**Product: swivelling bench vise for mechanics**

**Who and why**
- Garage and repair-shop mechanics who file, saw, bend and lightly hammer metal.
- They want one vise for flat work and pipe that turns to face the job.

**Gripping**
- Jaws at least 100 mm wide, opening at least 100 mm, at least 80 mm deep.
- Also grips pipe and round bar, 15 to 65 mm outside diameter, lying across the vise.
- 12 kN between the jaws from a 400 N pull on the handle, at any opening.
- At least 5 mm of jaw travel per turn.
- Stays tight when the handle is let go.

**Strength**
- 14 kN between the jaws at any opening, with a factor of 1.5 against permanent set.
- 30 kN, from a pipe slipped over the handle, may mark it but must not break it.
- A flat place of at least 60 x 60 mm for light hammering.

**Turning**
- All the way round, lockable in steps of 2° or less, without tools.
- Locked by hand, it holds 200 N m about the upright axis.

**Fit and handling**
- Bolts to our bench stand: four M12 bolts with 24 mm washers on a 180 mm circle, placed anywhere round it.
- Long work must hang down in front of the bench edge.
- 20 kg at most, so that one person can fit it.
- Handles stay captive and don't clatter or pinch.

**Surroundings and upkeep**
- Filings, oil and damp every day; the drive must stay clean.
- Gripping faces and worn drive parts can be changed with hand tools.

**Business**
- 4,000 a year.
- Factory cost up to 90 euro, for a shop price near 250 euro.

**Maker**
- A medium-sized tool maker with machining, grinding, welding, presswork and assembly. Outside suppliers offer forging, sand, investment and die casting, sheet cutting, sintering, heat treatment, plating, painting, plastics, rubber and standard fasteners.

The designer's answer:

**A force far above its screw**

The work is gripped near the top of the jaws, but the screw has to pass below the throat. With gripping faces 20 mm high and a slide about 50 mm thick, I put the middle of the faces 105 mm above the screw. That leaves 90 mm of throat. At 14 kN the slide then carries 14 kN x 0.105 m = 1,470 N m, and this moment governs most of the vise.

A solid slide with an open screw underneath is simple. But the screw would sit some 40 mm lower, raising the lever from 105 to 145 mm and the moment by 38%, and filings would fall on the thread. I put the screw inside a round tubular ram. A round bore is also easier to machine through a long casting than a square one, at the price of a key to stop the jaw rolling.

The ram is 49.9 mm outside and 32 mm inside, in a 50 mm bore. Where it carries the full moment, its weakest section is at the key groove, with a modulus of about 9,000 mm³, so 1,470 N m gives about 160 MPa. I consider casting ram and front jaw in one piece of ductile iron. At 30 kN the stress would be about 350 MPa, above the iron's yield of 310, and a bent ram jams. So the ram is a tempered 42CrMo4 tube, pressed into the front jaw up to a collar and pinned.

Fully open at 115 mm, 79 mm of ram stay in the bore. The mouth then carries about 14 x 105 / 79 = 18.6 kN on its lower lip. With body, nut and ram 15 mm shorter it would be 64 mm and 23 kN, too much for the iron at 1.5 times the load. I bring the mouth to 3 mm behind the gripping face to gain guide length, and prop it with a 26 mm wide rib from the foot.

**Screw and nut inside the ram**

Tr 20 x 4 would pull only about 6% harder than 3/4 inch Acme with four threads an inch, because the thrust washer eats so much of the torque. It would also miss the 5 mm per turn. The Acme screw, coarser than the standard six threads an inch for its size, moves 6.35 mm. With friction of 0.15, the thread has an effective arm of 2.29 mm and the washer 2.06 mm, together 4.35 mm. The lead angle is 7.3° against a friction angle of 8.8°, so the screw stays put.

A short nut at the rear would need a spindle of about 365 mm, which would stick out some 95 mm behind the shut vise. Instead the nut is a tube 209 mm long, threaded only at its front 38 mm, with 2 mm of room round it inside the ram. The spindle shrinks to 203 mm below its head. The nut's flange bears on a shoulder in the body. Two set screws keep it from turning, and a worn nut comes out at the rear, pushing the cap ahead of it.

The handle is 14 mm thick and 241 mm long. Slid right out, it takes the hand about 195 mm from the screw: 400 N gives 78 N m, and 78 / 0.00435 = 17.9 kN in the screw. I leave it unhardened. With a yield of 450 to 500 MPa it starts to bend at 133 to 148 N m, which is at most 28 kN between nearly shut jaws at that friction. Fresh grease would raise that force. Rubber rings cushion its ends.

**Flat work, pipe and hammer**

Hardened C45 inserts, 115 mm wide, sit on ledges so that downward blows go into the iron and not the screws. Pipe gets its own toothed vees below them, centred 66 mm above the screw. A 65 mm pipe clears the ram by 8.5 mm; the largest that fits is 76.2 mm, with 3 mm to spare. The hammering flat goes on top of the body, behind the jaw, with at least 17.5 mm of iron above the bore.

**Turning without slipping**

Two M12 carriage bolts, 53 mm either side of the swivel axis, pull toothed pads up under a lip in the base. A hand pushing 100 N at 75 mm on a small bar gives 7.5 N m, or about 3.1 kN per bolt (torque over 0.2 d). Each pad is a lever, and about 73% of that reaches the lip. Plain faces would hold 2 x 2.27 kN x 0.15 x 2 faces x 62.5 mm, about 85 N m, which is too little. With 90° teeth the flanks alone hold about 280 N m. A ring of 240 teeth gives 1.5° steps, and half a turn of the nut frees them.

The fixed gripping face stands 90 mm ahead of the swivel axis. I set the front ears 54° forward of the sideways line, so they end just behind that face and long work hangs past them.

**Iron, steel and 90 euro**

The cost limit rules out forged or fully machined bodies. Body, front jaw, base and nut are sand castings in ductile iron, which takes hammering better than grey iron. Only the fits, holes and working faces are machined; the rest stays raw, and is painted on all but the nut. Cores keep the mass down. This asks for 1.5° of draft and 2 mm of machining stock.

The ram is turned, milled and ground, and the spindle is turned from 42CrMo4 bar. The pads are sintered with their teeth, because milling 8,000 toothed pieces costs more. The retainer and thrust washer are laser-cut, which saves press tools. The handle and lock bars are cold headed, the rear cap is drawn and the bumpers are moulded. Screws, the spring pin and the carriage bolts are bought.

**Putting it together**

The spring pin is started in the front jaw, where it steers a slot in the ram. The press fit grips only over the last 17 mm, after the ram's end has passed the pin; then the pin is driven home. The body receives nut, set screws, key, cap, pipe jaw and insert, and goes onto the base. Pads and bolts enter from below, and the lock nuts run on with their bars already fitted. The handle goes through the spindle head with its bumpers before its second knob is pressed on. Last, the ram slides in, the spindle is screwed into the nut, and a horseshoe retainer is slipped into the head's groove and screwed down.

**Against the brief**

- Jaw width 115 mm, opening 115 mm, throat 90 mm: met.
- Pipe and bar 15 to 65 mm: met, with 12.7 to 76.2 mm possible.
- 12 kN from 400 N: not shown. Ram friction leaves 17.9 / 1.22 = 14.7 kN nearly shut and 17.9 / 1.40 = 12.8 kN fully open. There the mouth's lip carries 17 kN, less than the 18.6 kN it must bear at 14 kN. A 204 mm handle would give only 14.5 / 1.40 = 10.4 kN fully open, and enough extra guide to make up for it would add about 2.5 kg and break the mass limit. The 7% to spare hang on a guessed friction and on a pull at the handle's very end (12 kN needs 12 x 1.40 x 4.35 = 73 N m, or 183 mm), so the force from a 400 N pull must still be measured fully open, and the handle lengthened if it falls short.
- Travel per turn: met, 6.35 mm. Staying tight: met by the sum, even greased: at a friction of 0.10 the washer's 1.38 mm outweighs the thread's 0.19 mm.
- 14 kN with a factor of 1.5: not shown. Fully open at 21 kN, 64 mm of ram in the bore would mean 320 to 350 MPa at the mouth's lower lip against 310, and it would bed in. The 79 mm that stay there bring the lip down to 350 x 64 / 79 = 284 MPa, for about 0.5 kg more. By this estimate the lip is only 8% under its yield, so look for a lasting dent there after 21 kN. Before release, work out the pressure there and at the edge of the front jaw's socket, which takes the same moment over only 49.5 mm; lengthen whichever seat passes 310 MPa. The spindle is safe: 14 x 1.40 = 19.6 kN in its 12.2 mm neck, with the twist, gives 275 MPa, or 413 with the factor, against about 750 if tempered, which its drawing must ask for.
- 30 kN abuse: to be tested. I expect the lip and the edge of the front jaw's socket to yield locally, with no reserve beyond, so the load that cracks them must be worked out first.
- Hammering flat: met in size, about 72 x 85 mm; blows to be tested.
- Full turn, 1.5° steps, no tools: met. Turned in over the bench, the screw is only 85 mm above it, so there the handle must be slid across every half turn. 200 N m: about 280 by the sum, to be tested.
- Bench bolts and hanging work: met, with four 14 mm holes on a 180 mm circle and ears ending behind the gripping face.
- Mass: met, about 18.5 kg.
- Captive handles: met for the handle and the lock bars. Nothing stops a lock nut from being run right off its bolt, but with 12.5 mm of thread engaged that takes 12.5 / 1.75 = 7 turns, with the bar slid across at every half turn, while half a turn frees the teeth. The nut has to come off when a pad is changed, so it needs a removable end stop, which isn't in the model yet; this stays open. Clatter and pinching: to be tested; the lock bars have no rubber rings, and need them if they rattle.
- Clean drive: enclosed by ram and cap, but without a rubber seal; to be tested. Damp: open; ram, inserts and key are bare steel, and their rust protection must be chosen.
- Changing worn parts: met; inserts, nut and the spindle with its handle come out with hand tools.
- Cost: not costed; every piece must be priced before release. Raw castings, sintered pads and laser-cut plates serve it.

One more thing needs watching. With the jaws shut, the ram's tail stops only 3.5 mm from the raw floor of the nut's flange, so misplaced cores must be caught at inspection.

design.py (build123d, millimetres) builds the pieces and their assembly, and ends with product, the parts list, where each made piece names the folder of its shop programs. Its other words: bodies: what moves as one, the first standing still; joins: how the copies of a body hold; joints: a tree, each at 0 in the pose drawn; after: joints that move first; holds_by: the pair that keeps a setting, or hand, or load; stops: copies that meet at the end of a range; couples: gears, screws, belts and cables; order: each copy with the way it comes from, and how far; show: about six seconds of the product at work; stands: false if it is held, hung or bolted down; mounted: what a wall, door or bench holds; set: formed after fitting; comes_out: pulls right out; edge: stands at a table's edge; yearly: how many are made in a year; spec: the ratings, loads, sizes and flows of such a product; lead: screwed in along its way.

FILE: design.py
"""Swivel bench vise with an enclosed round ram. The screw lies along y, with its handle toward +y."""
from math import asin, cos, degrees, hypot, radians, sin, tan

from build123d import *


# ---- Layout
AXIS_Z, JAW_TOP = 85, 200  # screw and jaws above the bench
GRIP_Y = 90  # the fixed gripping face, ahead of the swivel axis
GAP, OPENING = 30, 115
STOCK, DRAFT = 2, 1.5  # on the castings

# ---- Jaw inserts and pipe jaws
INSERT_W, INSERT_H, INSERT_T, INSERT_HEEL = 115, 20, 10, 1.5
INSERT_Z, INSERT_SCREWS, INSERT_SINK = JAW_TOP - INSERT_H / 2, [(-30, 0), (30, 0)], 7
DIAMOND_PITCH, DIAMOND_DEPTH, DIAMOND_LEAN, DIAMOND_ROWS = 2.5, 0.7, 25, 49
PIPE_W, PIPE_T, PIPE_R = 30, 17.7, 3
PIPE_H, PIPE_Z = 48, 151  # a tube of 76.2 mm outside clears the ram by 3
PIPE_TEETH, PIPE_TOOTH, PIPE_STEP = 5, 3, 0.9  # on each flank of the vee
PIPE_SEAT, PIPE_PLAY, PIPE_UNDER_HEAD = 18, 0.5, 4.5  # the pocket behind the gripping face
SCREW_HOLES = {5: (5.5, 9.5), 6: (6.6, 11)}  # clearance and counterbore for ISO 4762
QUENCH_R = 0.5  # in the corners of hardened pieces
TAPPED = {5: (4.2, 9, 11), 6: (5, 10.5, 13)}  # tap drill, depth of thread, depth of hole; all screws go in with thread locker

# ---- Both jaw castings: y = 0 is the gripping face, the iron lies toward -y, z is the height above the bench
HEAD_W, HEAD_FACE, THROAT_R, BACK_R = 111, 1, 3.5, 10
# Sections of the necks: throat (y, z), back (y, z), half width, bulge of the sides, crown of the back
BODY_NECK = [(-13, 44, -84, 44, 36, 0.5, 2), (-13, 85, -84, 90, 36, 0.5, 2), (-13, 110, -86, 121, 36, 0.5, 2),
             (-13, 122, -70, 133, 36, 0.5, 4), (-13, 140, -58, 157, 36, 0.5, 5), (-13, 149, -54, 172, 36, 1, 6),
             (-12.5, 155, -51, 181, 37, 4, 7), (-11, 159, -46, 188, 44, 14, 7), (-8, 163, -38, 194, 54, 11, 7),
             (-4, 165.5, -22, 197.5, 61, 4, 2.5), (3, 167, 3, 198, 62, 2, 2)]
FRONT_NECK = [(-5.5, 46, -48, 46, 35.5, 0.5, 2), (-5.5, 68, -66, 70, 35.5, 0.5, 3), (-5.5, 100, -66, 104, 35.5, 0.5, 3),
              (-5.5, 128, -59, 138, 35.5, 0.5, 3), (-5.5, 146, -52, 161, 35.5, 0.5, 3), (-5.5, 155, -48, 172, 35.5, 1, 3),
              (-5.5, 159.5, -45, 178, 37, 5, 4), (-5, 162.5, -42, 184, 48, 15, 5), (-4, 164.5, -35, 193, 56, 10, 4),
              (-2, 166, -20, 198.5, 61, 4, 2.5), (4, 166.5, 4, 199, 62, 2, 2.5)]

# ---- Body
BARREL_W, BARREL_R, BARREL_FRONT, REAR = 75, 4, -35, -207
BELLY_Z, RIB_Z, SHOULDER_Z, SHOULDER_Y = 47, 118, 122.5, -160  # at the parting
ANVIL_W, ANVIL_Z, ANVIL_FRONT, ANVIL_REAR, ANVIL_COVE = 72, 128.5, -76, -166, 4
PANEL_Y, PANEL_Z, PANEL_L, PANEL_H, PANEL_DEPTH = -89.5, 94, 91, 34, 1
THROAT_D, MOUTH_D = 74, 69
MOUTH_Y, MOUTH_TAPER = -3, 4  # the mouth tapers forward to lengthen the ram's guide
KEEL_W, KEEL_Z, KEEL_Y, KEEL_LIP = 26, 42, -14, 52  # a rib from the foot props the mouth where the ram bears
FOOT_Z, FOOT_TOP, FOOT_D, FOOT_TOP_D, FOOT_COVE, FOOT_BLEND = 38, 56, 141, 130, 5, 2
LUG_X, LUG_TIP, LUG_FLARE = 72, 20, 25
LOCK_X, LOCK_Z, LOCK_HOLE, LOCK_SPOT = 53, 54, 13, 20
SPIGOT_H, SPIGOT_PLAY, NOTCH_X, NOTCH_L, NOTCH_W, NOTCH_R = 5, 0.4, 24, 42, 30, 4.5
POCKET_L, POCKET_Z = 11, 46  # 1.5 d clear of the lock bolt's axis; a pad's heel stays in its pocket as long as the nut is on its bolt
CAP_D, CAP_SEAT = 65, 20  # one counterbore takes the nut's flange and the cap
RELIEF_D, RELIEF = 52, 60  # the bore is eased at the rear, where the boring bar doesn't reach

# ---- Front jaw
CHIN_Z, CHIN_HALF, CHIN_RISE, CHIN_R = 51, 36, 4, 12
BOSS_D, BOSS_Y, NOSE_D, NOSE_Y = 67, -3, 61, -68
SOCKET, RECESS_D, RECESS, NOSE_HOLE = 50, 36, 8, 19.5

# ---- Ram, pin and key
BORE_D, RAM_PLAY = 50, 0.1
RING_D, RING_T, RING_Y, RING_R = 56, 2, -4.5, 1  # the ram's collar is let into the boss, behind the gripping face, and bears at RING_Y
SEAT_D, PILOT_D, SEAT_GRIP, RAM_PRESS = 50, 49, 17, 0.04  # the seat grips at its two ends, and only once it is past the pin
RAM_L, SEAT_L, RAM_ID, RAM_LEAD, RAM_MOUTH = 251, 49.5, 32, 0.8, 4  # shut, the tail stands 3.5 off the nut's cored floor; fully open, 79 mm stay in the bore
PIN_D, PIN_L, PIN_WALL, PIN_SLOT = 6, 18, 1.2, 0.6  # spring pin ISO 8752 as fitted from below
PIN_TIP, PIN_AT = 14, 26  # its tip from the axis, its place from the collar
GUIDE_W, GUIDE_DEPTH = 6.1, 3  # the pin is started first and steers the ram by this slot, which sets the jaws level; then it is driven home
GROOVE_W, GROOVE_DEPTH, GROOVE_L, GROOVE_R = 10, 4, 163, 0.5  # along the ram's underside, in line with the slot
FLARE_W, FLARE_L = 3, 7  # the groove's mouth finds the key before the thread catches
KEY_Y, KEY_L, KEY_H, KEY_PLAY = 43, 28, 30.4, 0.1  # a blade in a slot of the foot, ahead of the swivel axis
TAB_L, TAB_T, KEY_SCREW = 13, 4.5, -21  # its tab is screwed to the spigot

# ---- Screw and nut: 3/4 inch Acme, 4 threads an inch
ACME_D, ACME_PITCH, ACME_MINOR, ACME_ANGLE = 19.05, 6.35, 12.7, 29
ACME_CLEAR, ACME_ROOT = 0.3, 2.4  # on the diameters; width of a groove's floor
SPINDLE_L, SPINDLE_THREAD, SPINDLE_LEAD, RUN_OUT, RUN_OUT_R = 203, 148, 3.5, 10, 2  # the thread lets go before the key does
HUB_D, HUB_END, HUB_R, HANDLE_AT = 35, 48, 2, 33  # from the thrust face
COLLAR, NECK_D, NECK_W = 4.8, 26, 4
WASHER_D, WASHER_ID, WASHER_T = 35, 20, 2.8
RETAINER_D, RETAINER_T, RETAINER_SLOT, RETAINER_TIP, RETAINER_PCD = 60, 3, 26.6, 2, 46  # slot and screws
RETAINER_SCREWS = [(RETAINER_PCD / 2 * sin(radians(a)), -RETAINER_PCD / 2 * cos(radians(a))) for a in (0, 125, -125)]
NUT_L, NUT_D, NUT_THREAD, NUT_RELIEF = 209, 28, 38, 21
FLANGE_D, FLANGE_T, FLANGE_LAND, FLANGE_STEP, FLANGE_BEVEL = 64.8, 24, 13.5, 62, 5.5  # its stepped back reaches into the cap
CUP_D, CUP_FLOOR, CUP_R = 54, 10.5, 8  # the flange is hollow, and the ram's tail runs into it
ANCHOR_AT, ANCHOR_ANGLES = 11.5, (35, -35)  # two set screws hold the flange from below, where the body's wall is 13 thick
ANCHOR_D, ANCHOR_L, DOG_D, DOG_L, DOG_HOLE = 8, 16, 5.5, 4, 6  # ISO 4028; their points have play, so that the shoulder takes the pull
CAP_H, CAP_R, CAP_CROWN = 7, 6, 1.5
CAP_T, CAP_PRESS, CAP_SKIRT = 1, 0.09, 6  # driven in as a cup plug is; a worn nut pushes it out on its way

# ---- Handle
HANDLE_D, HANDLE_HOLE, KNOB_D, KNOB_L, KNOB_R = 14, 14.5, 18, 12, 5
HANDLE_L = 241
TENON_D, TENON_L, TENON_PRESS, KNOB_HOLE, KNOB_CHAMFER = 10, 8.5, 0.04, 9.5, 0.7  # the far knob is pressed on after plating
BUMPER_D, BUMPER_L, BUMPER_GRIP = 24, 8, 0.4

# ---- Swivel base and locks
BASE_D, EAR_H, EAR_TIP, EAR_TIP_W, EAR_FLARE, EAR_BLEND = 155, 17, 103.5, 21, 32, 2
EAR_ANGLES = [54, 180 - 54, 180 + 33, -33]  # the front pair ends behind the gripping face
BENCH_PCD, BENCH_HOLE = 180, 14  # for M12 bolts on ISO 7089 washers
LIP_D, LIP_Z, TRACK_D, SKIRT_D = 120, 28, 137, 139
TEETH, TOOTH_DEPTH, TOOTH_ANGLE, TOOTH_END = 240, 0.9, 90, 65.2  # sharp crests slide into mesh; half a turn of a lock frees them
PAD_Z, PAD_R, PAD_HEEL, PAD_PLAY, PAD_SQUARE = 16.5, 65, 31, 0.5, 13
PAD_GROOVES, PAD_ROOT = 20, 0.05  # flat roots spare the punch a feather edge
BOLT_D, BOLT_PITCH, BOLT_L, BOLT_HEAD_D, BOLT_HEAD_H, BOLT_NECK = 12, 1.75, 50, 30, 6.5, 8  # carriage bolt DIN 603
LOCK_D, LOCK_H, BAR_AT = 19, 32, 23
LOCK_CORE, LOCK_TAP, LOCK_DRILL = 10.2, 18, 21  # M12
BAR_D, BAR_HOLE, BAR_L, BAR_END_D, BAR_END, BAR_OFF = 8, 8.3, 96, 10, 4, 5

# ---- Places along y
REAR_Y, FRONT_Y = GRIP_Y + REAR, GRIP_Y + GAP
NUT_Y, ANCHOR_Y = REAR_Y + CAP_SEAT - FLANGE_T, REAR_Y + ANCHOR_AT
RAM_Y = FRONT_Y - RING_Y + SEAT_L - RAM_L
RETAINER_Y = FRONT_Y - NOSE_Y
THRUST_Y = RETAINER_Y - RECESS + WASHER_T
HANDLE_Y = THRUST_Y + HANDLE_AT
NUT_START = NUT_L - NUT_THREAD - (NUT_Y + NUT_L - NUT_THREAD - THRUST_Y + SPINDLE_L - ACME_PITCH / 2) % ACME_PITCH  # its groove meets the spindle's ridge

UP = (Align.CENTER, Align.CENTER, Align.MIN)
DOWN = (Align.CENTER, Align.CENTER, Align.MAX)
SLOPE, POINT = tan(radians(DRAFT)), tan(radians(20))  # of the draft, and of a drill's point


def facing(y, z, way=1):
    """A plane at y that looks along way * y, with its origin at height z."""
    return Plane((0, y, z), x_dir=(1, 0, 0), z_dir=(0, way, 0))


def anchors(radius):
    """The places of the nut's screws on a plane that faces +y, each looking outward from that radius."""
    return [Rot(0, 0, angle) * Rot(-90, 0, 0) * Pos(0, 0, radius) for angle in ANCHOR_ANGLES]


def outline(*corners):
    """A polygon; a third number rounds that corner."""
    with BuildSketch() as shape:
        Polygon(*[c[:2] for c in corners], align=None)
        for x, y, radius in (c for c in corners if len(c) == 3):
            fillet(shape.vertices().sort_by_distance((x, y, 0))[0], radius)
    return shape.sketch


def turned(*corners):
    """A solid about z, from the (radius, z) corners of its profile."""
    with BuildPart() as solid:
        with BuildSketch(Plane.XZ):
            add(outline(*corners))
        revolve(axis=Axis.Z)
    return solid.part


def boss(*corners):
    """A round boss of a casting that parts at x = 0. Its face at z = 0 carries stock, ridged along the parting for draft."""
    r, root = corners[-1][0], corners[0][1]
    with BuildPart() as solid:
        add(turned((0, root), *corners, (r, 2 * STOCK), (0, 2 * STOCK)))
        with BuildSketch(Plane.XZ):
            Polygon((0, STOCK + r * SLOPE), (2 * r, STOCK - r * SLOPE), (2 * r, 2 * root), (-2 * r, 2 * root), (-2 * r, STOCK - r * SLOPE), align=None)
        extrude(amount=2 * r, both=True, mode=Mode.INTERSECT)
    return solid.part


def tapped(d, core, thread, depth):
    """A blind tapped hole below z = 0, with the drill's point."""
    return turned((0, 0), (d / 2, 0), (d / 2, -thread), (core / 2, -thread), (core / 2, -depth), (0, -depth - core / 2 * POINT))


def counterbore(size, depth):
    """The hole for a socket screw in a hardened piece, below z = 0."""
    hole, sink = (d / 2 for d in SCREW_HOLES[size])
    return turned((0, 0), (sink, 0), (sink, -depth, QUENCH_R), (hole, -depth), (hole, -2 * depth), (0, -2 * depth))


def vee(depth, angle, length):
    """A V groove below z = 0, from the origin along x."""
    half = 1.1 * depth * tan(radians(angle / 2))
    with BuildPart() as groove:
        with BuildSketch(Plane.YZ):
            Polygon((0, -depth), (half, 0.1 * depth), (-half, 0.1 * depth), align=None)
        extrude(amount=length)
    return groove.part


def tooth_gap(radius, length):
    """One radial groove of the swivel lock, with its round end at that radius."""
    with BuildPart() as gap:
        with Locations((radius, 0, 0)):
            add(vee(TOOTH_DEPTH, TOOTH_ANGLE, length))
            add(turned((0, -TOOTH_DEPTH), (1.1 * TOOTH_DEPTH * tan(radians(TOOTH_ANGLE / 2)), 0.1 * TOOTH_DEPTH), (0, 0.1 * TOOTH_DEPTH)))
    return gap.part


def acme_turn(floor, mouth):
    """One right-handed turn of the thread's groove, from z = 0; floor and mouth are diameters."""
    half = ACME_ROOT / 2 + abs(mouth - floor) / 2 * tan(radians(ACME_ANGLE / 2))
    with BuildPart() as groove:
        with BuildLine():
            Helix(ACME_PITCH, ACME_PITCH, floor / 2)
        with BuildSketch(Plane.XZ):
            Polygon((floor / 2, -ACME_ROOT / 2), (mouth / 2, -half), (mouth / 2, half), (floor / 2, ACME_ROOT / 2), align=None)
        sweep(is_frenet=True)
    return groove.part


def neck_section(y0, z0, y1, z1, half, bulge, crown):
    length = hypot(y1 - y0, z1 - z0)
    throat, back = (half, half * SLOPE), (half, length - crown)
    with BuildSketch(Plane((0, y0, z0), x_dir=(-1, 0, 0), z_dir=(0, z1 - z0, y0 - y1))) as section:
        with BuildLine():
            Line((0, 0), throat)
            SagittaArc(back, throat, bulge)
            TangentArc((0, length), back, tangent=(1, -SLOPE))
            mirror(about=Plane.YZ)
        make_face()
        fillet(section.vertices().group_by(Axis.Y)[-2], BACK_R)
        fillet(section.vertices().group_by(Axis.Y)[1], THROAT_R)
    return section.sketch.face()


def jaw_neck(rows):
    """The neck of a jaw rises from its belly, bends toward the work and spreads into the head."""
    rows = [rows[0], *([a + (b - a) * t for a, b in zip(p, q)] for p, q in zip(rows, rows[1:]) for t in (0.25, 0.75)), rows[-1]]
    end, face = HEAD_W / 2, -HEAD_FACE - HEAD_W / 2 * SLOPE
    with BuildPart() as neck:
        loft([neck_section(*row) for row in rows])
        with BuildSketch():
            Polygon((0, -HEAD_FACE), (-end, face), (-end, REAR), (end, REAR), (end, face), align=None)
        extrude(amount=2 * JAW_TOP, mode=Mode.INTERSECT)
    return neck.part


def jaw_seats():
    """What is machined out of either jaw for its insert and its pipe jaw."""
    with BuildPart() as seats:
        with Locations((0, 0, JAW_TOP - INSERT_H)):
            Box(INSERT_W, 2 * INSERT_T, 2 * INSERT_H, align=UP)
        with Locations(facing(-INSERT_T, INSERT_Z)), Locations(*INSERT_SCREWS):
            add(tapped(6, *TAPPED[6]))
        with BuildSketch(facing(-PIPE_SEAT, PIPE_Z)):
            RectangleRounded(PIPE_W + PIPE_PLAY, PIPE_H + PIPE_PLAY, PIPE_R + PIPE_PLAY / 2)
        extrude(amount=PIPE_SEAT)
        with Locations(facing(-PIPE_SEAT, PIPE_Z)):
            add(tapped(5, *TAPPED[5]))
    return seats.part


def body_barrel():
    """The square barrel with its sunk side panels, and the anvil on top."""
    tail, anvil = REAR - STOCK - 0.6, ANVIL_Z + STOCK + 1
    with BuildPart() as barrel:
        with BuildSketch(Plane.YZ):
            add(outline((BARREL_FRONT, RIB_Z), (SHOULDER_Y + 4, RIB_Z), (SHOULDER_Y - 4, SHOULDER_Z), (tail, SHOULDER_Z, BARREL_R + 2),
                        (tail, BELLY_Z, BARREL_R + 2), (BARREL_FRONT, BELLY_Z)))
        extrude(amount=BARREL_W / 2, taper=DRAFT)
        fillet(barrel.faces().sort_by(Axis.X)[-1].edges(), BARREL_R)
        with BuildSketch(Plane.YZ.offset(BARREL_W / 2)), Locations((PANEL_Y, PANEL_Z)):
            RectangleRounded(PANEL_L, PANEL_H, 2)
        extrude(amount=-PANEL_DEPTH, taper=30, mode=Mode.SUBTRACT)
        with BuildSketch(Plane.YZ):
            add(outline((ANVIL_FRONT + 2, RIB_Z - 5), (ANVIL_FRONT + 2, ANVIL_Z - 2), (ANVIL_FRONT - 9, anvil), (ANVIL_REAR, anvil),
                        (ANVIL_REAR - 1, SHOULDER_Z + 0.2, ANVIL_COVE), (ANVIL_REAR - 10, SHOULDER_Z - 1), (ANVIL_REAR - 10, RIB_Z - 5)))
        extrude(amount=ANVIL_W / 2, taper=DRAFT)
        mirror(about=Plane.YZ)
    return barrel.part


def body_foot():
    """The round foot about the swivel axis, with a lug for each lock."""
    spigot, side = FOOT_Z - SPIGOT_H, BARREL_W / 2 - 0.3
    with BuildPart() as foot:
        with Locations(Pos(0, 0, spigot) * Rot(180, 0, 0)):
            add(boss((FOOT_TOP_D / 2 - 2.5, spigot - FOOT_TOP - 8), (FOOT_TOP_D / 2, spigot - FOOT_TOP), (FOOT_D / 2, -SPIGOT_H), (FOOT_D / 2, STOCK - SPIGOT_H), (LIP_D / 2 + STOCK, 1.5)))
        with BuildSketch(Plane.XY.offset(FOOT_Z - STOCK - 0.5)):
            root = LUG_TIP / 2 + 12 * tan(radians(LUG_FLARE))
            add(outline((LUG_X - 12, -root), (LUG_X, -LUG_TIP / 2, 2), (LUG_X, LUG_TIP / 2, 2), (LUG_X - 12, root)))
            mirror(about=Plane.YZ)
        extrude(amount=25)
        with BuildSketch(Plane.XZ):  # its top blends into the barrel's sides
            add(outline((side, FOOT_TOP + 0.5, FOOT_COVE), (FOOT_D, FOOT_TOP + 0.5 - (FOOT_D - side) * SLOPE), (FOOT_D, AXIS_Z), (side, AXIS_Z)))
            mirror(about=Plane.YZ)
        extrude(amount=FOOT_D, both=True, mode=Mode.SUBTRACT)
        outer = lambda e: abs(e.center().X) > side + FOOT_COVE + 1
        fillet(foot.edges().filter_by(GeomType.HYPERBOLA).filter_by(outer).group_by(Axis.Z)[-1], FOOT_BLEND)  # where the lugs leave the cone
        fillet(foot.edges().filter_by(outer).filter_by_position(Axis.Z, FOOT_TOP - 1, AXIS_Z), 1.5)
    return foot.part


def body_keel():
    front, rear, top = MOUTH_Y + STOCK + 0.5, 2 * KEEL_Y, AXIS_Z - BORE_D / 4
    with BuildPart() as keel:
        with BuildSketch(Plane.YZ):
            add(outline((front, top), (rear, top), (rear, KEEL_Z), (KEEL_Y, KEEL_Z, 5), (front, KEEL_LIP)))
        extrude(amount=KEEL_W / 2, taper=DRAFT)
        fillet(keel.faces().sort_by(Axis.X)[-1].edges(), 2)
        mirror(about=Plane.YZ)
    return keel.part


def body_casting():
    """The body as moulded, with machining stock and without its core; it parts at x = 0."""
    with BuildPart() as casting:
        add(jaw_neck(BODY_NECK))
        with BuildSketch(facing(0, AXIS_Z, -1)):  # the throat is round underneath
            Rectangle(HEAD_W, AXIS_Z, align=(Align.CENTER, Align.MAX))
            Circle(THROAT_D / 2, mode=Mode.SUBTRACT)
        extrude(amount=-REAR, mode=Mode.SUBTRACT)
        add([body_barrel(), body_keel()])
        with Locations((0, -GRIP_Y, 0)):
            add(body_foot())
        fillet(casting.edges(Select.NEW).filter_by_position(Axis.Y, REAR, -GRIP_Y - BARREL_W / 2), FOOT_BLEND)
        with Locations(facing(MOUTH_Y, AXIS_Z)):
            add(boss((MOUTH_D / 2 + 1, -19), (MOUTH_D / 2, -MOUTH_TAPER - 0.5, 3), (MOUTH_D / 2 - MOUTH_TAPER - 1.5, 1)))
    return casting.part

def make_body():
    with BuildPart() as body:
        add(body_casting())
        add(jaw_seats(), mode=Mode.SUBTRACT)
        with Locations((0, ANVIL_FRONT, ANVIL_Z)):  # the anvil, left bright
            Box(INSERT_W, INSERT_W, 10, align=(Align.CENTER, Align.MAX, Align.MIN), mode=Mode.SUBTRACT)
        with Locations(facing(REAR, AXIS_Z, -1)):  # rear face, bore and counterbore
            Box(INSERT_W, INSERT_W, 10, align=UP, mode=Mode.SUBTRACT)
            CounterBoreHole(RELIEF_D / 2, CAP_D / 2, CAP_SEAT, RELIEF)
        with Locations(facing(MOUTH_Y, AXIS_Z)):
            Cylinder(MOUTH_D / 2 + 3, 10, align=UP, mode=Mode.SUBTRACT)
            CounterSinkHole(BORE_D / 2, BORE_D / 2 + 0.5, counter_sink_angle=90)
        with BuildSketch(), Locations((0, KEY_Y - GRIP_Y)):  # the key's slot and screw
            SlotOverall(KEY_L, GROOVE_W, rotation=90)
        extrude(amount=AXIS_Z, mode=Mode.SUBTRACT)
        with Locations(Pos(0, KEY_Y + KEY_SCREW - GRIP_Y, FOOT_Z - SPIGOT_H) * Rot(180, 0, 0)):
            add(tapped(5, *TAPPED[5]), mode=Mode.SUBTRACT)
        with Locations(facing(ANCHOR_Y - GRIP_Y, AXIS_Z)), Locations(*anchors(0)):
            Cylinder(ANCHOR_D / 2, CAP_D, align=UP, mode=Mode.SUBTRACT)
        with BuildSketch(Plane((0, -GRIP_Y, FOOT_Z))):  # the foot's face, round the spigot and in its notches for the pads
            Circle(LUG_X + 5)
            Circle((LIP_D - SPIGOT_PLAY) / 2, mode=Mode.SUBTRACT)
            with GridLocations(2 * NOTCH_X + NOTCH_L, 0, 2, 1):
                RectangleRounded(NOTCH_L, NOTCH_W, NOTCH_R)
        extrude(amount=-FOOT_Z, mode=Mode.SUBTRACT)
        with BuildSketch(Plane((0, -GRIP_Y, POCKET_Z))), GridLocations(2 * NOTCH_X + POCKET_L, 0, 2, 1):
            RectangleRounded(POCKET_L, NOTCH_W, NOTCH_R)
        extrude(amount=-POCKET_Z, mode=Mode.SUBTRACT)
        split(bisect_by=Plane.XY.offset(FOOT_Z - SPIGOT_H))
        with Locations((0, -GRIP_Y, LOCK_Z)), GridLocations(2 * LOCK_X, 0, 2, 1):
            Cylinder(LOCK_SPOT / 2, 10, align=UP, mode=Mode.SUBTRACT)
            Hole(LOCK_HOLE / 2, LOCK_Z - FOOT_Z)
    return body.part

def front_jaw_casting():
    """The front jaw as moulded, with machining stock and without its core; it parts at x = 0."""
    with BuildPart() as casting:
        add(jaw_neck(FRONT_NECK))
        with BuildSketch(facing(0, CHIN_Z, -1)):
            add(outline((0, 0), (0, -CHIN_R), (CHIN_HALF + 4, -CHIN_R), (CHIN_HALF + 4, 2 * CHIN_R), (CHIN_HALF - 3, CHIN_RISE, CHIN_R)))
            mirror(about=Plane.YZ)
        extrude(amount=AXIS_Z, dir=(0, -1, SLOPE), mode=Mode.SUBTRACT)
        with Locations(facing(BOSS_Y, AXIS_Z)):
            add(boss((BOSS_D / 2, -8), (BOSS_D / 2, -3), (RING_D / 2 + 2, -0.5, 3), (RING_D / 2 + 1.5, 1)))
        with Locations(facing(NOSE_Y, AXIS_Z, -1)):
            add(boss((NOSE_D / 2 + 1, -25), (NOSE_D / 2, 1)))
    return casting.part


def make_front_jaw():
    with BuildPart() as jaw:
        add(front_jaw_casting())
        add(jaw_seats(), mode=Mode.SUBTRACT)
        with Locations(facing(BOSS_Y, AXIS_Z)):
            Cylinder(BOSS_D / 2, 10, align=UP, mode=Mode.SUBTRACT)
            Hole(RING_D / 2 + 0.2, BOSS_Y - RING_Y)
        with Locations(facing(RING_Y, AXIS_Z)):
            CounterSinkHole(SEAT_D / 2, SEAT_D / 2 + RING_R, SOCKET - SEAT_GRIP, 90)
            Hole(PILOT_D / 2, SOCKET)
        with Locations(facing(NOSE_Y, AXIS_Z, -1)):
            Cylinder(NOSE_D / 2 + 2, 10, align=UP, mode=Mode.SUBTRACT)
            CounterBoreHole(NOSE_HOLE / 2, RECESS_D / 2, RECESS)
            with Locations(*[(x, -y) for x, y in RETAINER_SCREWS]):
                add(tapped(5, *TAPPED[5]), mode=Mode.SUBTRACT)
        with Locations((0, RING_Y - PIN_AT, AXIS_Z)):
            Cylinder(PIN_D / 2, AXIS_Z, align=DOWN, mode=Mode.SUBTRACT)
    return jaw.part


def base_pattern():
    """The base's outside as moulded, with machining stock; it parts at its underside."""
    top, root = FOOT_Z + STOCK, BASE_D / 2 - 22
    half = EAR_TIP_W / 2 + (EAR_TIP - root) * tan(radians(EAR_FLARE))
    with BuildPart() as pattern:
        with BuildSketch(Plane.XY.offset(-STOCK)), Locations(*[Rot(0, 0, a) for a in EAR_ANGLES]):
            add(outline((root, -half), (EAR_TIP, -EAR_TIP_W / 2, 3), (EAR_TIP, EAR_TIP_W / 2, 3), (root, half)))
        extrude(amount=EAR_H + STOCK, taper=DRAFT)
        fillet(pattern.edges().group_by(Axis.Z)[-1], 1.5)
        add(turned((0, -STOCK), (BASE_D / 2, -STOCK), (BASE_D / 2 - 1.7, EAR_H + 6, 30), (FOOT_D / 2 - 1, top), (0, top)))
        fillet(pattern.edges(Select.NEW).filter_by(lambda e: e.center().Z > 0), EAR_BLEND)
    return pattern.part


def base_room():
    """The cored hollow under the lip. The ears stay solid under the bench bolts."""
    return turned((0, -STOCK), (SKIRT_D / 2 + 1.5, -STOCK), (SKIRT_D / 2, LIP_Z - STOCK, 3), (LIP_D / 2 - STOCK, LIP_Z - STOCK),
                  (LIP_D / 2 - STOCK - 0.5, FOOT_Z + STOCK), (0, FOOT_Z + STOCK))


def make_base():
    with BuildPart() as base:
        add(base_pattern())
        add(base_room(), mode=Mode.SUBTRACT)
        Cylinder(EAR_TIP + 5, FOOT_Z, align=UP, mode=Mode.INTERSECT)
        Cylinder(TRACK_D / 2, LIP_Z, align=UP, mode=Mode.SUBTRACT)
        Hole(LIP_D / 2)
        with Locations(*[Rot(0, 0, a) * Pos(BENCH_PCD / 2, 0) for a in EAR_ANGLES]):
            Hole(BENCH_HOLE / 2)
        with Locations(Pos(0, 0, LIP_Z) * Rot(180, 0, 0)), PolarLocations(0, TEETH):
            add(tooth_gap(TOOTH_END, -8), mode=Mode.SUBTRACT)
    return base.part


def pad_plan():
    x, y = NOTCH_X + PAD_PLAY, NOTCH_W / 2 - PAD_PLAY
    with BuildSketch() as plan:
        add(outline((x, -y, NOTCH_R), (PAD_R + 1, -y), (PAD_R + 1, y), (x, y, NOTCH_R)))
        Circle(PAD_R, mode=Mode.INTERSECT)
        fillet(plan.vertices().group_by(Axis.X)[-1], 1.5)
    return plan.sketch


def make_lock_pad():
    """A toothed shoe, drawn about the swivel axis. Its heel stands in a pocket of the foot, and bears on its floor."""
    crest, step = LIP_Z + TOOTH_DEPTH, 360 / TEETH
    with BuildPart() as pad:
        with BuildSketch(Plane.XY.offset(PAD_Z)):
            add(pad_plan())
        extrude(amount=POCKET_Z - 0.1 - PAD_Z)
        with Locations((PAD_HEEL, 0, crest)):
            Box(PAD_R, PAD_R, FOOT_Z, align=(Align.MIN, Align.CENTER, Align.MIN), mode=Mode.SUBTRACT)
        with BuildPart(mode=Mode.SUBTRACT):
            with Locations((0, 0, crest)), PolarLocations(LIP_D / 2 - 2, PAD_GROOVES, (1 - PAD_GROOVES) * step / 2, PAD_GROOVES * step):
                add(vee(TOOTH_DEPTH, TOOTH_ANGLE, 10))
            split(bisect_by=Plane.XY.offset(LIP_Z + PAD_ROOT))
        with BuildSketch(), Locations((LOCK_X, 0)):
            RectangleRounded(PAD_SQUARE, PAD_SQUARE, 1)
        extrude(amount=FOOT_Z, mode=Mode.SUBTRACT)
    return pad.part


def make_lock_nut():
    r = LOCK_D / 2
    with BuildPart() as nut:
        add(turned((0, 0), (r - 0.5, 0), (r, 0.5), (r, LOCK_H - 1), (r - 1, LOCK_H), (0, LOCK_H)))
        with Locations(Rot(180, 0, 0)):
            add(tapped(BOLT_D, LOCK_CORE, LOCK_TAP, LOCK_DRILL), mode=Mode.SUBTRACT)
        with Locations(facing(0, BAR_AT)):
            Hole(BAR_HOLE / 2)
    return nut.part


def make_lock_bar():
    r, k, end = BAR_D / 2, BAR_END_D / 2, BAR_L / 2
    return turned((0, -end), (k, -end, 1), (k, BAR_END - end, 0.4), (r, BAR_END - end, 0.4), (r, end - BAR_END, 0.4), (k, end - BAR_END, 0.4), (k, end, 1), (0, end))


def make_insert():
    """The serrated face lies at z = 0, and the edge that sits on the ledge at +y."""
    with BuildPart() as insert:
        Box(INSERT_W, INSERT_H, INSERT_T, align=DOWN)
        chamfer(insert.edges().filter_by(Axis.X).group_by(Axis.Z)[0].sort_by(Axis.Y)[-1], INSERT_HEEL)
        for lean in (DIAMOND_LEAN, -DIAMOND_LEAN):
            with GridLocations(DIAMOND_PITCH, 0, DIAMOND_ROWS, 1), Locations(Rot(0, 0, 90 + lean) * Pos(-INSERT_H, 0)):
                add(vee(DIAMOND_DEPTH, 90, 2 * INSERT_H), mode=Mode.SUBTRACT)
        with Locations(*INSERT_SCREWS):
            add(counterbore(6, INSERT_SINK), mode=Mode.SUBTRACT)
    return insert.part


def make_pipe_jaw():
    """A vee of stepped teeth; its back lies at z = 0."""
    with BuildPart() as jaw:
        with BuildSketch():
            RectangleRounded(PIPE_W, PIPE_H, PIPE_R)
        extrude(amount=PIPE_T)
        for k in range(PIPE_TEETH):
            with Locations((0, 0, PIPE_T)):
                Box(PIPE_W, 2 * (PIPE_TEETH - k) * PIPE_TOOTH, (k + 1) * PIPE_STEP, align=DOWN, mode=Mode.SUBTRACT)
        with Locations((0, 0, PIPE_T)):
            add(counterbore(5, PIPE_T - PIPE_UNDER_HEAD), mode=Mode.SUBTRACT)
    return jaw.part


def make_ram():
    """Its tail lies at z = 0, and its underside toward +y."""
    run, seat, pilot, ring = (BORE_D - RAM_PLAY) / 2, (SEAT_D + RAM_PRESS) / 2, (PILOT_D + RAM_PRESS) / 2, RAM_L - SEAT_L
    with BuildPart() as ram:
        add(turned((RAM_ID / 2, RAM_MOUTH), (RAM_ID / 2 + RAM_MOUTH, 0), (run - RAM_LEAD, 0), (run, 2 * RAM_LEAD), (run, ring - RING_T, RING_R),
                   (RING_D / 2, ring - RING_T), (RING_D / 2, ring), (seat, ring, RING_R), (seat, ring + SEAT_GRIP), (pilot, ring + SEAT_GRIP + 2),
                   (pilot, RAM_L - 2 * RAM_LEAD), (pilot - RAM_LEAD, RAM_L), (RAM_ID / 2, RAM_L)))
        with BuildPart(mode=Mode.SUBTRACT) as groove:
            with BuildSketch(facing(run - GROOVE_DEPTH, 0)):
                SlotCenterToCenter(2 * GROOVE_L, GROOVE_W, rotation=90)
                Polygon((GROOVE_W / 2, -FLARE_L), (GROOVE_W / 2 + 2 * FLARE_W, FLARE_L), (-GROOVE_W / 2 - 2 * FLARE_W, FLARE_L), (-GROOVE_W / 2, -FLARE_L), align=None)
            extrude(amount=2 * GROOVE_DEPTH)
            fillet(groove.edges().group_by(Axis.Y)[0], GROOVE_R)
        with BuildSketch(facing(pilot - GUIDE_DEPTH, RAM_L)):
            SlotCenterToCenter(2 * (SEAT_L - PIN_AT), GUIDE_W, rotation=90)
        extrude(amount=2 * GUIDE_DEPTH, mode=Mode.SUBTRACT)
        with Locations(facing(0, ring + PIN_AT)):
            Cylinder(PIN_D / 2, BORE_D, align=UP, mode=Mode.SUBTRACT)
    return ram.part


def make_key():
    """A blade along y. Its tab bears on the spigot at z = 0, and so sets its height."""
    width = GROOVE_W - KEY_PLAY
    with BuildPart() as key:
        with BuildSketch():
            SlotOverall(KEY_L - KEY_PLAY, width, rotation=90)
        extrude(amount=KEY_H)
        with BuildSketch():
            with Locations((0, -TAB_L / 2)):
                SlotOverall(KEY_L - KEY_PLAY + TAB_L, width, rotation=90)
            with Locations((0, KEY_SCREW)):
                Circle(SCREW_HOLES[5][0] / 2, mode=Mode.SUBTRACT)
        extrude(amount=-TAB_T)
    return key.part


def make_spindle():
    """The thrust face lies at z = 0; the retainer runs in the neck behind the collar."""
    r, root, hub, end = ACME_D / 2, (ACME_MINOR - ACME_CLEAR) / 2, HUB_D / 2, SPINDLE_THREAD - SPINDLE_L
    groove = acme_turn(2 * root, ACME_D + 1)
    with BuildPart() as spindle:
        add(turned((0, -SPINDLE_L), (r - SPINDLE_LEAD, -SPINDLE_L), (r, SPINDLE_LEAD - SPINDLE_L), (r, end), (root - 0.1, end, RUN_OUT_R),
                   (root - 0.1, end + RUN_OUT, RUN_OUT_R), (r, end + RUN_OUT), (r, 0, 0.4), (hub, 0), (hub, COLLAR), (NECK_D / 2, COLLAR),
                   (NECK_D / 2, COLLAR + NECK_W), (hub, COLLAR + NECK_W), (hub, HUB_END, HUB_R), (0, HUB_END)))
        for k in range(-1, round(SPINDLE_THREAD / ACME_PITCH) + 1):
            add(Pos(0, 0, k * ACME_PITCH - SPINDLE_L) * groove, mode=Mode.SUBTRACT)
        with Locations(Plane.YZ.shift_origin((0, 0, HANDLE_AT))):
            Hole(HANDLE_HOLE / 2)
    return spindle.part


def nut_hollow():
    """The cored room in the nut's flange."""
    return turned((NUT_D / 2, CUP_FLOOR, CUP_R), (CUP_D / 2, CUP_FLOOR, 2), (CUP_D / 2 + 0.4, FLANGE_T + STOCK), (NUT_D / 2, FLANGE_T + STOCK))


def make_nut():
    """A long tube, threaded at its far end. The rim of its flange takes the pull of the screw."""
    start, bore, step = NUT_L - NUT_THREAD, (ACME_MINOR + ACME_CLEAR) / 2, FLANGE_T - FLANGE_LAND
    groove = acme_turn(ACME_D + ACME_CLEAR, ACME_MINOR - 1)
    with BuildPart() as nut:
        add(turned((NUT_RELIEF / 2, 0), (FLANGE_STEP / 2 - FLANGE_BEVEL, 0), (FLANGE_STEP / 2, FLANGE_BEVEL), (FLANGE_STEP / 2, step, 1), (FLANGE_D / 2, step),
                   (FLANGE_D / 2, FLANGE_T - 0.5), (FLANGE_D / 2 - 0.5, FLANGE_T), (NUT_D / 2, FLANGE_T),
                   (NUT_D / 2, NUT_L - 1), (NUT_D / 2 - 1, NUT_L), (bore, NUT_L), (bore, start), (NUT_RELIEF / 2, start - (NUT_RELIEF / 2 - bore) * POINT)))
        add(nut_hollow(), mode=Mode.SUBTRACT)
        for k in range(-1, round(NUT_THREAD / ACME_PITCH) + 2):
            add(Pos(0, 0, NUT_START + k * ACME_PITCH) * groove, mode=Mode.SUBTRACT)
        with Locations((0, 0, ANCHOR_Y - NUT_Y)), Locations(*anchors(CUP_D / 2 - 2)):
            Cylinder(DOG_HOLE / 2, CUP_D, align=UP, mode=Mode.SUBTRACT)
    return nut.part


def make_washer():
    with BuildPart() as washer:
        Cylinder(WASHER_D / 2, WASHER_T, align=UP)
        Hole(WASHER_ID / 2)
    return washer.part


def make_retainer():
    """A horseshoe, open toward +y."""
    with BuildPart() as plate:
        with BuildSketch() as plan:
            Circle(RETAINER_D / 2)
            SlotCenterPoint((0, RETAINER_D / 2), (0, 0), RETAINER_SLOT, mode=Mode.SUBTRACT)
            fillet(plan.vertices().group_by(Axis.Y)[-1], RETAINER_TIP)
            with Locations(*RETAINER_SCREWS):
                Circle(SCREW_HOLES[5][0] / 2, mode=Mode.SUBTRACT)
        extrude(amount=RETAINER_T)
    return plate.part


def cap_form(inset, skirt=CAP_SKIRT):
    """The cap's outside, or its inside one thickness in; z = 0 is the body's rear face."""
    r, top = (CAP_D + CAP_PRESS) / 2 - inset, CAP_H - inset
    with BuildPart() as form:
        with BuildSketch(Plane.XZ) as profile:
            with BuildLine():
                Polyline((0, top), (0, -skirt), (r, -skirt), (r, top - CAP_CROWN))
                TangentArc((0, top), (r, top - CAP_CROWN), tangent=(1, 0))
            make_face()
            fillet(profile.vertices().sort_by_distance((r, top, 0))[0], CAP_R - inset)
        revolve(axis=Axis.Z)
    return form.part


def make_cap():
    with BuildPart() as cap:
        add(cap_form(0))
        add(cap_form(CAP_T), mode=Mode.SUBTRACT)
    return cap.part


def make_handle():
    r, k, t, end = HANDLE_D / 2, KNOB_D / 2, (TENON_D + TENON_PRESS) / 2, HANDLE_L - KNOB_L
    return turned((0, 0), (k, 0, KNOB_R), (k, KNOB_L, 0.5), (r, KNOB_L, 0.7), (r, end, 0.3), (t, end, 0.5),
                  (t, end + TENON_L - 0.5), (t - 0.5, end + TENON_L), (0, end + TENON_L))


def make_knob():
    """It bears on the handle's shoulder at z = 0."""
    k, t = KNOB_D / 2, TENON_D / 2
    return turned((0, KNOB_HOLE), (t, KNOB_HOLE), (t, KNOB_CHAMFER), (t + KNOB_CHAMFER, 0), (k, 0, 0.5), (k, KNOB_L, KNOB_R), (0, KNOB_L))


def make_bumper():
    bore = (HANDLE_D - BUMPER_GRIP) / 2
    return turned((bore, 0, 1), (BUMPER_D / 2, 0, 1), (BUMPER_D / 2, BUMPER_L, 1), (bore, BUMPER_L, 1))


# ---- Bought parts
def make_screw(d, length, head_d, head_h, key, edge):
    """A socket screw; its head bears on z = 0."""
    with BuildPart() as screw:
        add(turned((0, -length), (d / 2 - 0.6, -length), (d / 2, 0.6 - length), (d / 2, 0), (head_d / 2, 0), (head_d / 2, head_h, edge), (0, head_h)))
        with BuildSketch(Plane.XY.offset(head_h)):
            RegularPolygon(key / 2, 6, major_radius=False)
        extrude(amount=-0.55 * head_h, mode=Mode.SUBTRACT)
    return screw.part


def make_nut_screw():
    """A set screw with a dog point; its shoulder bears on z = 0."""
    r, top = ANCHOR_D / 2, ANCHOR_L - DOG_L
    with BuildPart() as screw:
        add(turned((0, -DOG_L), (DOG_D / 2, -DOG_L), (DOG_D / 2, 0), (r - 0.6, 0), (r, 0.6), (r, top - 0.6), (r - 0.6, top), (0, top)))
        with BuildSketch(Plane.XY.offset(top)):
            RegularPolygon(r / 2, 6, major_radius=False)
        extrude(amount=-5, mode=Mode.SUBTRACT)
    return screw.part

def make_lock_bolt():
    r, head = BOLT_D / 2, BOLT_HEAD_D / 2
    with BuildPart() as bolt:
        add(turned((0, -BOLT_HEAD_H), (head / 2, -BOLT_HEAD_H, 15), (head, -1), (head, 0), (r, 0), (r, BOLT_L - 1), (r - 1, BOLT_L), (0, BOLT_L)))
        with BuildSketch():
            RectangleRounded(BOLT_D + 0.1, BOLT_D + 0.1, 1)
        extrude(amount=BOLT_NECK)
    return bolt.part


def make_pin():
    r = PIN_D / 2
    with BuildPart() as pin:
        add(turned((r - PIN_WALL, 0), (r - 0.4, 0), (r, 1.2), (r, PIN_L - 1.2), (r - 0.4, PIN_L), (r - PIN_WALL, PIN_L)))
        Box(PIN_SLOT, PIN_D, PIN_L, align=(Align.CENTER, Align.MIN, Align.MIN), mode=Mode.SUBTRACT)
    return pin.part

if __name__ == "__main__":
    jaws = [Pos(0, GRIP_Y, 0), Pos(0, FRONT_Y, 0) * Rot(0, 0, 180)]
    locks = [Rot(0, 0, 0), Rot(0, 0, 180)]
    handle_at = Location((-HANDLE_L / 2, HANDLE_Y, AXIS_Z), (0, 90, 0))
    on_axis = lambda y, way=1: facing(y, AXIS_Z, way).location
    insert, pipe_jaw, bumper = make_insert(), make_pipe_jaw(), make_bumper()
    pad, bolt, lock_nut, bar = make_lock_pad(), make_lock_bolt(), make_lock_nut(), make_lock_bar()
    insert_screw, nut_screw = make_screw(6, 12, 10, 6, 5, 0.6), make_nut_screw()
    pipe_screw, retainer_screw = make_screw(5, 12, 8.5, 5, 4, 0.5), make_screw(5, 10, 9.5, 2.75, 3, 2.3)
    assembly = Compound(children=[
        Location() * make_base(),  # Base-1
        jaws[0] * make_body(),  # Body-1
        jaws[1] * make_front_jaw(),  # Front jaw-1
        *[jaw * facing(0, INSERT_Z).location * insert for jaw in jaws],  # Jaw insert
        *[jaw * facing(-INSERT_SINK, INSERT_Z).location * Pos(*at) * insert_screw for jaw in jaws for at in INSERT_SCREWS],  # Insert screw
        *[jaw * facing(-PIPE_SEAT, PIPE_Z).location * pipe_jaw for jaw in jaws],  # Pipe jaw
        *[jaw * facing(PIPE_UNDER_HEAD - PIPE_SEAT, PIPE_Z).location * pipe_screw for jaw in jaws],  # Pipe jaw screw
        on_axis(RAM_Y) * make_ram(),  # Ram-1
        Location((0, KEY_Y, FOOT_Z - SPIGOT_H)) * make_key(),  # Key-1
        Location((0, KEY_Y + KEY_SCREW, FOOT_Z - SPIGOT_H - TAB_T), (180, 0, 0)) * pipe_screw,  # Key screw-1
        Location((0, FRONT_Y - RING_Y + PIN_AT, AXIS_Z - PIN_TIP - PIN_L)) * make_pin(),  # Pin-1
        on_axis(NUT_Y) * make_nut(),  # Nut-1
        *[on_axis(ANCHOR_Y) * at * nut_screw for at in anchors(FLANGE_D / 2)],  # Nut screw
        on_axis(REAR_Y, -1) * make_cap(),  # Rear cap-1
        on_axis(THRUST_Y) * make_spindle(),  # Spindle-1
        on_axis(THRUST_Y - WASHER_T) * make_washer(),  # Thrust washer-1
        on_axis(RETAINER_Y) * make_retainer(),  # Retainer-1
        *[on_axis(RETAINER_Y + RETAINER_T) * Pos(*at) * retainer_screw for at in RETAINER_SCREWS],  # Retainer screw
        handle_at * make_handle(),  # Handle-1
        handle_at * Pos(0, 0, HANDLE_L - KNOB_L) * make_knob(),  # Knob-1
        *[handle_at * Pos(0, 0, z) * bumper for z in (KNOB_L, HANDLE_L - KNOB_L - BUMPER_L)],  # Bumper
        *[lock * pad for lock in locks],  # Lock pad
        *[lock * Pos(LOCK_X, 0, PAD_Z) * bolt for lock in locks],  # Lock bolt
        *[lock * Pos(LOCK_X, 0, LOCK_Z) * lock_nut for lock in locks],  # Lock nut
        *[lock * Pos(LOCK_X, 0, 0) * facing(-BAR_OFF, LOCK_Z + BAR_AT).location * bar for lock in locks],  # Lock bar
    ])

# ---- Motion
SHUT, OPEN = (-GAP * 360 / ACME_PITCH, (OPENING - GAP) * 360 / ACME_PITCH)  # degrees of the spindle
HANDLE_SLIDE = HANDLE_L / 2 - KNOB_L - BUMPER_L - HUB_D / 2
BAR_SLIDE = BAR_L / 2 - BAR_END - LOCK_D / 2 - 0.1
LOCK_TURN = 180 + degrees(asin((LOCK_X - BARREL_W / 2 - BAR_END_D / 2) / (BAR_SLIDE + BAR_L / 2 - 1)))  # until the bar meets the barrel
SIDES = {1: 1, 2: -1}  # the locks, and their side in x
BARS_OUT = {f"bar {n}": BAR_SLIDE - BAR_OFF for n in SIDES}
UNLOCKED = {f"lock {n}": 180 for n in SIDES}
IRON = "ductile iron"  # grade 450-12
PAINT = "#34343a paint"  # fits, threads and teeth are masked


def fit_jaw(n):
    """The steps that put the pipe jaw and the insert on jaw n."""
    way = {"from": [0, 1 if n == 1 else -1, 0], "travel": 30}
    return [{"put": copies, **way} for copies in ([f"Pipe jaw-{n}"], [f"Pipe jaw screw-{n}"], [f"Jaw insert-{n}"], [f"Insert screw-{2 * n - 1}", f"Insert screw-{2 * n}"])]


product = {
    "name": "Swivel bench vise, 115 mm",
    "yearly": 4000,
    "pieces": {
        "Base": {"folder": "base", "material": IRON, "finish": PAINT},
        "Body": {"folder": "body", "material": IRON, "finish": PAINT},  # the anvil is masked and stays bright
        "Front jaw": {"folder": "front_jaw", "material": IRON, "finish": PAINT},
        "Jaw insert": {"folder": "jaw_insert", "material": "steel C45", "finish": "steel"},
        "Pipe jaw": {"folder": "pipe_jaw", "material": "steel C45", "finish": "blackened steel"},
        "Ram": {"folder": "ram", "material": "alloy steel 42CrMo4", "finish": "steel"},
        "Key": {"folder": "key", "material": "steel C45", "finish": "steel"},
        "Nut": {"folder": "nut", "material": IRON, "finish": "cast iron"},
        "Spindle": {"folder": "spindle", "material": "alloy steel 42CrMo4", "finish": "chrome"},  # only its head is plated
        "Thrust washer": {"folder": "thrust_washer", "material": "steel C45", "finish": "steel"},
        "Retainer": {"folder": "retainer", "material": "mild steel S235", "finish": "zinc steel"},
        "Rear cap": {"folder": "rear_cap", "material": "steel DC01", "finish": PAINT},
        "Handle": {"folder": "handle", "material": "bolt steel 23MnB4", "finish": "chrome"},
        "Knob": {"folder": "knob", "material": "free-cutting steel 11SMnPb30", "finish": "chrome"},
        "Bumper": {"folder": "bumper", "material": "rubber NBR", "finish": "black rubber"},
        "Lock pad": {"folder": "lock_pad", "material": "sintered steel", "finish": "blackened steel"},
        "Lock nut": {"folder": "lock_nut", "material": "free-cutting steel 11SMnPb30", "finish": "zinc steel"},
        "Lock bar": {"folder": "lock_bar", "material": "bolt steel 23MnB4", "finish": "zinc steel", "set": True},
        "Insert screw": {"bought": "ISO4762 M6x12", "finish": "blackened steel"},
        "Pipe jaw screw": {"bought": "ISO4762 M5x12", "finish": "blackened steel"},
        "Key screw": {"bought": "ISO4762 M5x12", "finish": "blackened steel"},
        "Nut screw": {"bought": "dog-point set screw ISO 4028 M8x16, 45H", "material": "steel", "finish": "blackened steel", "grams": 4,
                      "threads": [{"male": True, "d": ANCHOR_D, "pitch": 1.25, "from": [0, 0, 0], "to": [0, 0, ANCHOR_L - DOG_L]}]},
        "Retainer screw": {"bought": "ISO7380 M5x10"},
        "Pin": {"bought": "slotted spring pin ISO 8752 6x18", "material": "spring steel", "finish": "blackened steel", "grams": 2},
        "Lock bolt": {"bought": "carriage bolt DIN 603 M12x50, class 8.8", "material": "steel", "finish": "blackened steel", "grams": 66,
                      "threads": [{"male": True, "d": BOLT_D, "pitch": BOLT_PITCH, "from": [0, 0, BOLT_L], "to": [0, 0, BOLT_L - 30]}]},
    },
    "bodies": {
        "base": ["Base-1"],
        "body": ["Body-1", "Jaw insert-1", "Insert screw-1", "Insert screw-2", "Pipe jaw-1", "Pipe jaw screw-1", "Key-1", "Key screw-1",
                 "Nut-1", "Nut screw-1", "Nut screw-2", "Rear cap-1"],
        "slide": ["Front jaw-1", "Jaw insert-2", "Insert screw-3", "Insert screw-4", "Pipe jaw-2", "Pipe jaw screw-2", "Ram-1", "Pin-1",
                  "Thrust washer-1", "Retainer-1", "Retainer screw-1", "Retainer screw-2", "Retainer screw-3"],
        "spindle": ["Spindle-1"],
        "handle": ["Handle-1", "Knob-1", "Bumper-1", "Bumper-2"],
        **{f"lock nut {n}": [f"Lock nut-{n}"] for n in SIDES},
        **{f"lock bar {n}": [f"Lock bar-{n}"] for n in SIDES},
        **{f"lock pad {n}": [f"Lock bolt-{n}", f"Lock pad-{n}"] for n in SIDES},
    },
    "joins": [["Ram-1", "Front jaw-1", "press"], ["Pin-1", "Front jaw-1", "press"], ["Rear cap-1", "Body-1", "press"],
              ["Knob-1", "Handle-1", "press"], ["Bumper-1", "Handle-1", "press"], ["Bumper-2", "Handle-1", "press"],
              *[[f"Lock pad-{n}", f"Lock bolt-{n}", "rests"] for n in SIDES]],  # a pad rests on its bolt's head when slack, and is clamped when locked
    "joints": [
        {"name": "swivel", "type": "hinge", "on": "base", "moves": "body", "at": [0, 0, FOOT_Z], "axis": [0, 0, 1],
         "after": {**BARS_OUT, **UNLOCKED}, "holds_by": ["Lock pad-1", "Base-1"]},
        {"name": "jaw", "type": "slide", "on": "body", "moves": "slide", "at": [0, GRIP_Y, AXIS_Z], "axis": [0, 1, 0], "range": [-GAP, OPENING - GAP], "comes_out": True},
        {"name": "screw", "type": "hinge", "on": "slide", "moves": "spindle", "at": [0, THRUST_Y, AXIS_Z], "axis": [0, 1, 0], "range": [SHUT, OPEN],
         "holds_by": ["Spindle-1", "Nut-1"]},  # nothing stops it at OPEN: under four turns later the thread runs out, with the ram still on its key
        {"name": "handle", "type": "slide", "on": "spindle", "moves": "handle", "at": [0, HANDLE_Y, AXIS_Z], "axis": [1, 0, 0],
         "range": [-HANDLE_SLIDE, HANDLE_SLIDE], "holds_by": "hand"},
        *[joint for n, side in SIDES.items() for joint in (
            {"name": f"lock {n}", "type": "hinge", "on": "body", "moves": f"lock nut {n}", "at": [side * LOCK_X, 0, LOCK_Z], "axis": [0, 0, 1],
             "range": [0, LOCK_TURN], "after": {f"bar {n}": BAR_SLIDE - BAR_OFF}},  # with its bar slid across, it turns on by half turns
            {"name": f"bar {n}", "type": "slide", "on": f"lock nut {n}", "moves": f"lock bar {n}", "at": [side * LOCK_X, 0, LOCK_Z + BAR_AT], "axis": [0, -side, 0],
             "range": [-BAR_SLIDE - BAR_OFF, BAR_SLIDE - BAR_OFF]},
            {"name": f"pad {n}", "type": "slide", "on": "body", "moves": f"lock pad {n}", "at": [side * LOCK_X, 0, FOOT_Z], "axis": [0, 0, -1],
             "range": [0, LOCK_TURN / 360 * BOLT_PITCH]})],
    ],
    "stops": [{"joint": "jaw", "at": -GAP, "between": ["Jaw insert-2", "Jaw insert-1"]},
              {"joint": "handle", "at": HANDLE_SLIDE, "between": ["Bumper-1", "Spindle-1"]},
              {"joint": "handle", "at": -HANDLE_SLIDE, "between": ["Bumper-2", "Spindle-1"]},
              *[{"joint": f"bar {n}", "at": end - BAR_OFF, "between": [f"Lock bar-{n}", f"Lock nut-{n}"]} for n in SIDES for end in (-BAR_SLIDE, BAR_SLIDE)]],
    "couples": [{"follows": "jaw", "drive": "screw", "ratio": ACME_PITCH / 360, "between": ["Nut-1", "Spindle-1"]},
                *[{"follows": f"pad {n}", "drive": f"lock {n}", "ratio": BOLT_PITCH / 360, "between": [f"Lock bolt-{n}", f"Lock nut-{n}"]} for n in SIDES]],
    "order": [
        {"put": ["Base-1"]},
        {"group": "body", "steps": [{"put": ["Body-1"]}, {"put": ["Nut-1"], "from": [0, -1, 0], "travel": 215},
                                    *[{"put": [f"Nut screw-{n}"], "from": [-sin(radians(a)), 0, -cos(radians(a))], "travel": 25} for n, a in enumerate(ANCHOR_ANGLES, 1)],
                                    {"put": ["Key-1"], "from": [0, 0, -1], "travel": 35}, {"put": ["Key screw-1"], "from": [0, 0, -1], "travel": 15},
                                    {"put": ["Rear cap-1"], "from": [0, -1, 0], "travel": 15}, *fit_jaw(1)]},
        {"put": ["@body"], "from": [0, 0, 1], "travel": 20},
        {"put": ["Lock pad-1", "Lock pad-2"], "from": [0, 0, -1], "travel": 50},
        {"put": ["Lock bolt-1", "Lock bolt-2"], "from": [0, 0, -1], "travel": 75},
        *[step for n, side in SIDES.items() for step in (
            {"group": f"lock {n}", "steps": [{"put": [f"Lock nut-{n}"]}, {"put": [f"Lock bar-{n}"], "from": [0, -side, 0], "travel": 110}]},
            {"put": [f"@lock {n}"], "from": [0, 0, 1], "travel": 20})],  # run on by half turns
        {"group": "spindle", "steps": [{"put": ["Handle-1"]}, *[{"put": [copy], "from": [1, 0, 0], "travel": HANDLE_L} for copy in ("Bumper-1", "Spindle-1", "Bumper-2", "Knob-1")]]},
        {"group": "slide", "steps": [{"put": ["Front jaw-1"]}, {"put": ["Ram-1"], "from": [0, -1, 0], "travel": 60},
                                     {"put": ["Pin-1"], "from": [0, 0, -1], "travel": 25}, *fit_jaw(2),
                                     {"put": ["Thrust washer-1"], "from": [0, 1, 0], "travel": 15}]},
        {"put": ["@slide"], "from": [0, 1, 0], "travel": 180},
        {"put": ["@spindle"], "path": [[0, 118, 0], [0, 105, 0]], "lead": ACME_PITCH, "at": [0, THRUST_Y, AXIS_Z]},
        {"put": ["Retainer-1"], "from": [0, 0, 1], "travel": 55},
        {"put": ["Retainer screw-1", "Retainer screw-2", "Retainer screw-3"], "from": [0, 1, 0], "travel": 60},
    ],
    "show": [{"move": {"screw": SHUT}, "seconds": 1.2}, {"move": {"screw": 2880}, "seconds": 2}, {"move": BARS_OUT, "seconds": 0.4},
             {"move": UNLOCKED, "seconds": 0.6}, {"move": {"swivel": 30}, "seconds": 0.8}, {"move": {joint: 0 for joint in UNLOCKED}, "seconds": 0.5},
             {"move": {"screw": 0}, "seconds": 1.2}],
    "stands": False, "mounted": ["Base-1"], "edge": [0, 1, GRIP_Y],
    "spec": {"work": [{"drive": "screw", "by": "arm", "out": "jaw", "travel": OPENING, "newtons": 14000}],  # at the jaws this takes 74 N m nearly shut and 85 N m fully open
             "loads": [{"joint": "screw", "newton_metres": 150}, {"joint": "jaw", "newtons": 35000}],  # the limits
             "grams": 18500, "mates": [["Base-1", f"PCD {BENCH_PCD}"]]},
}
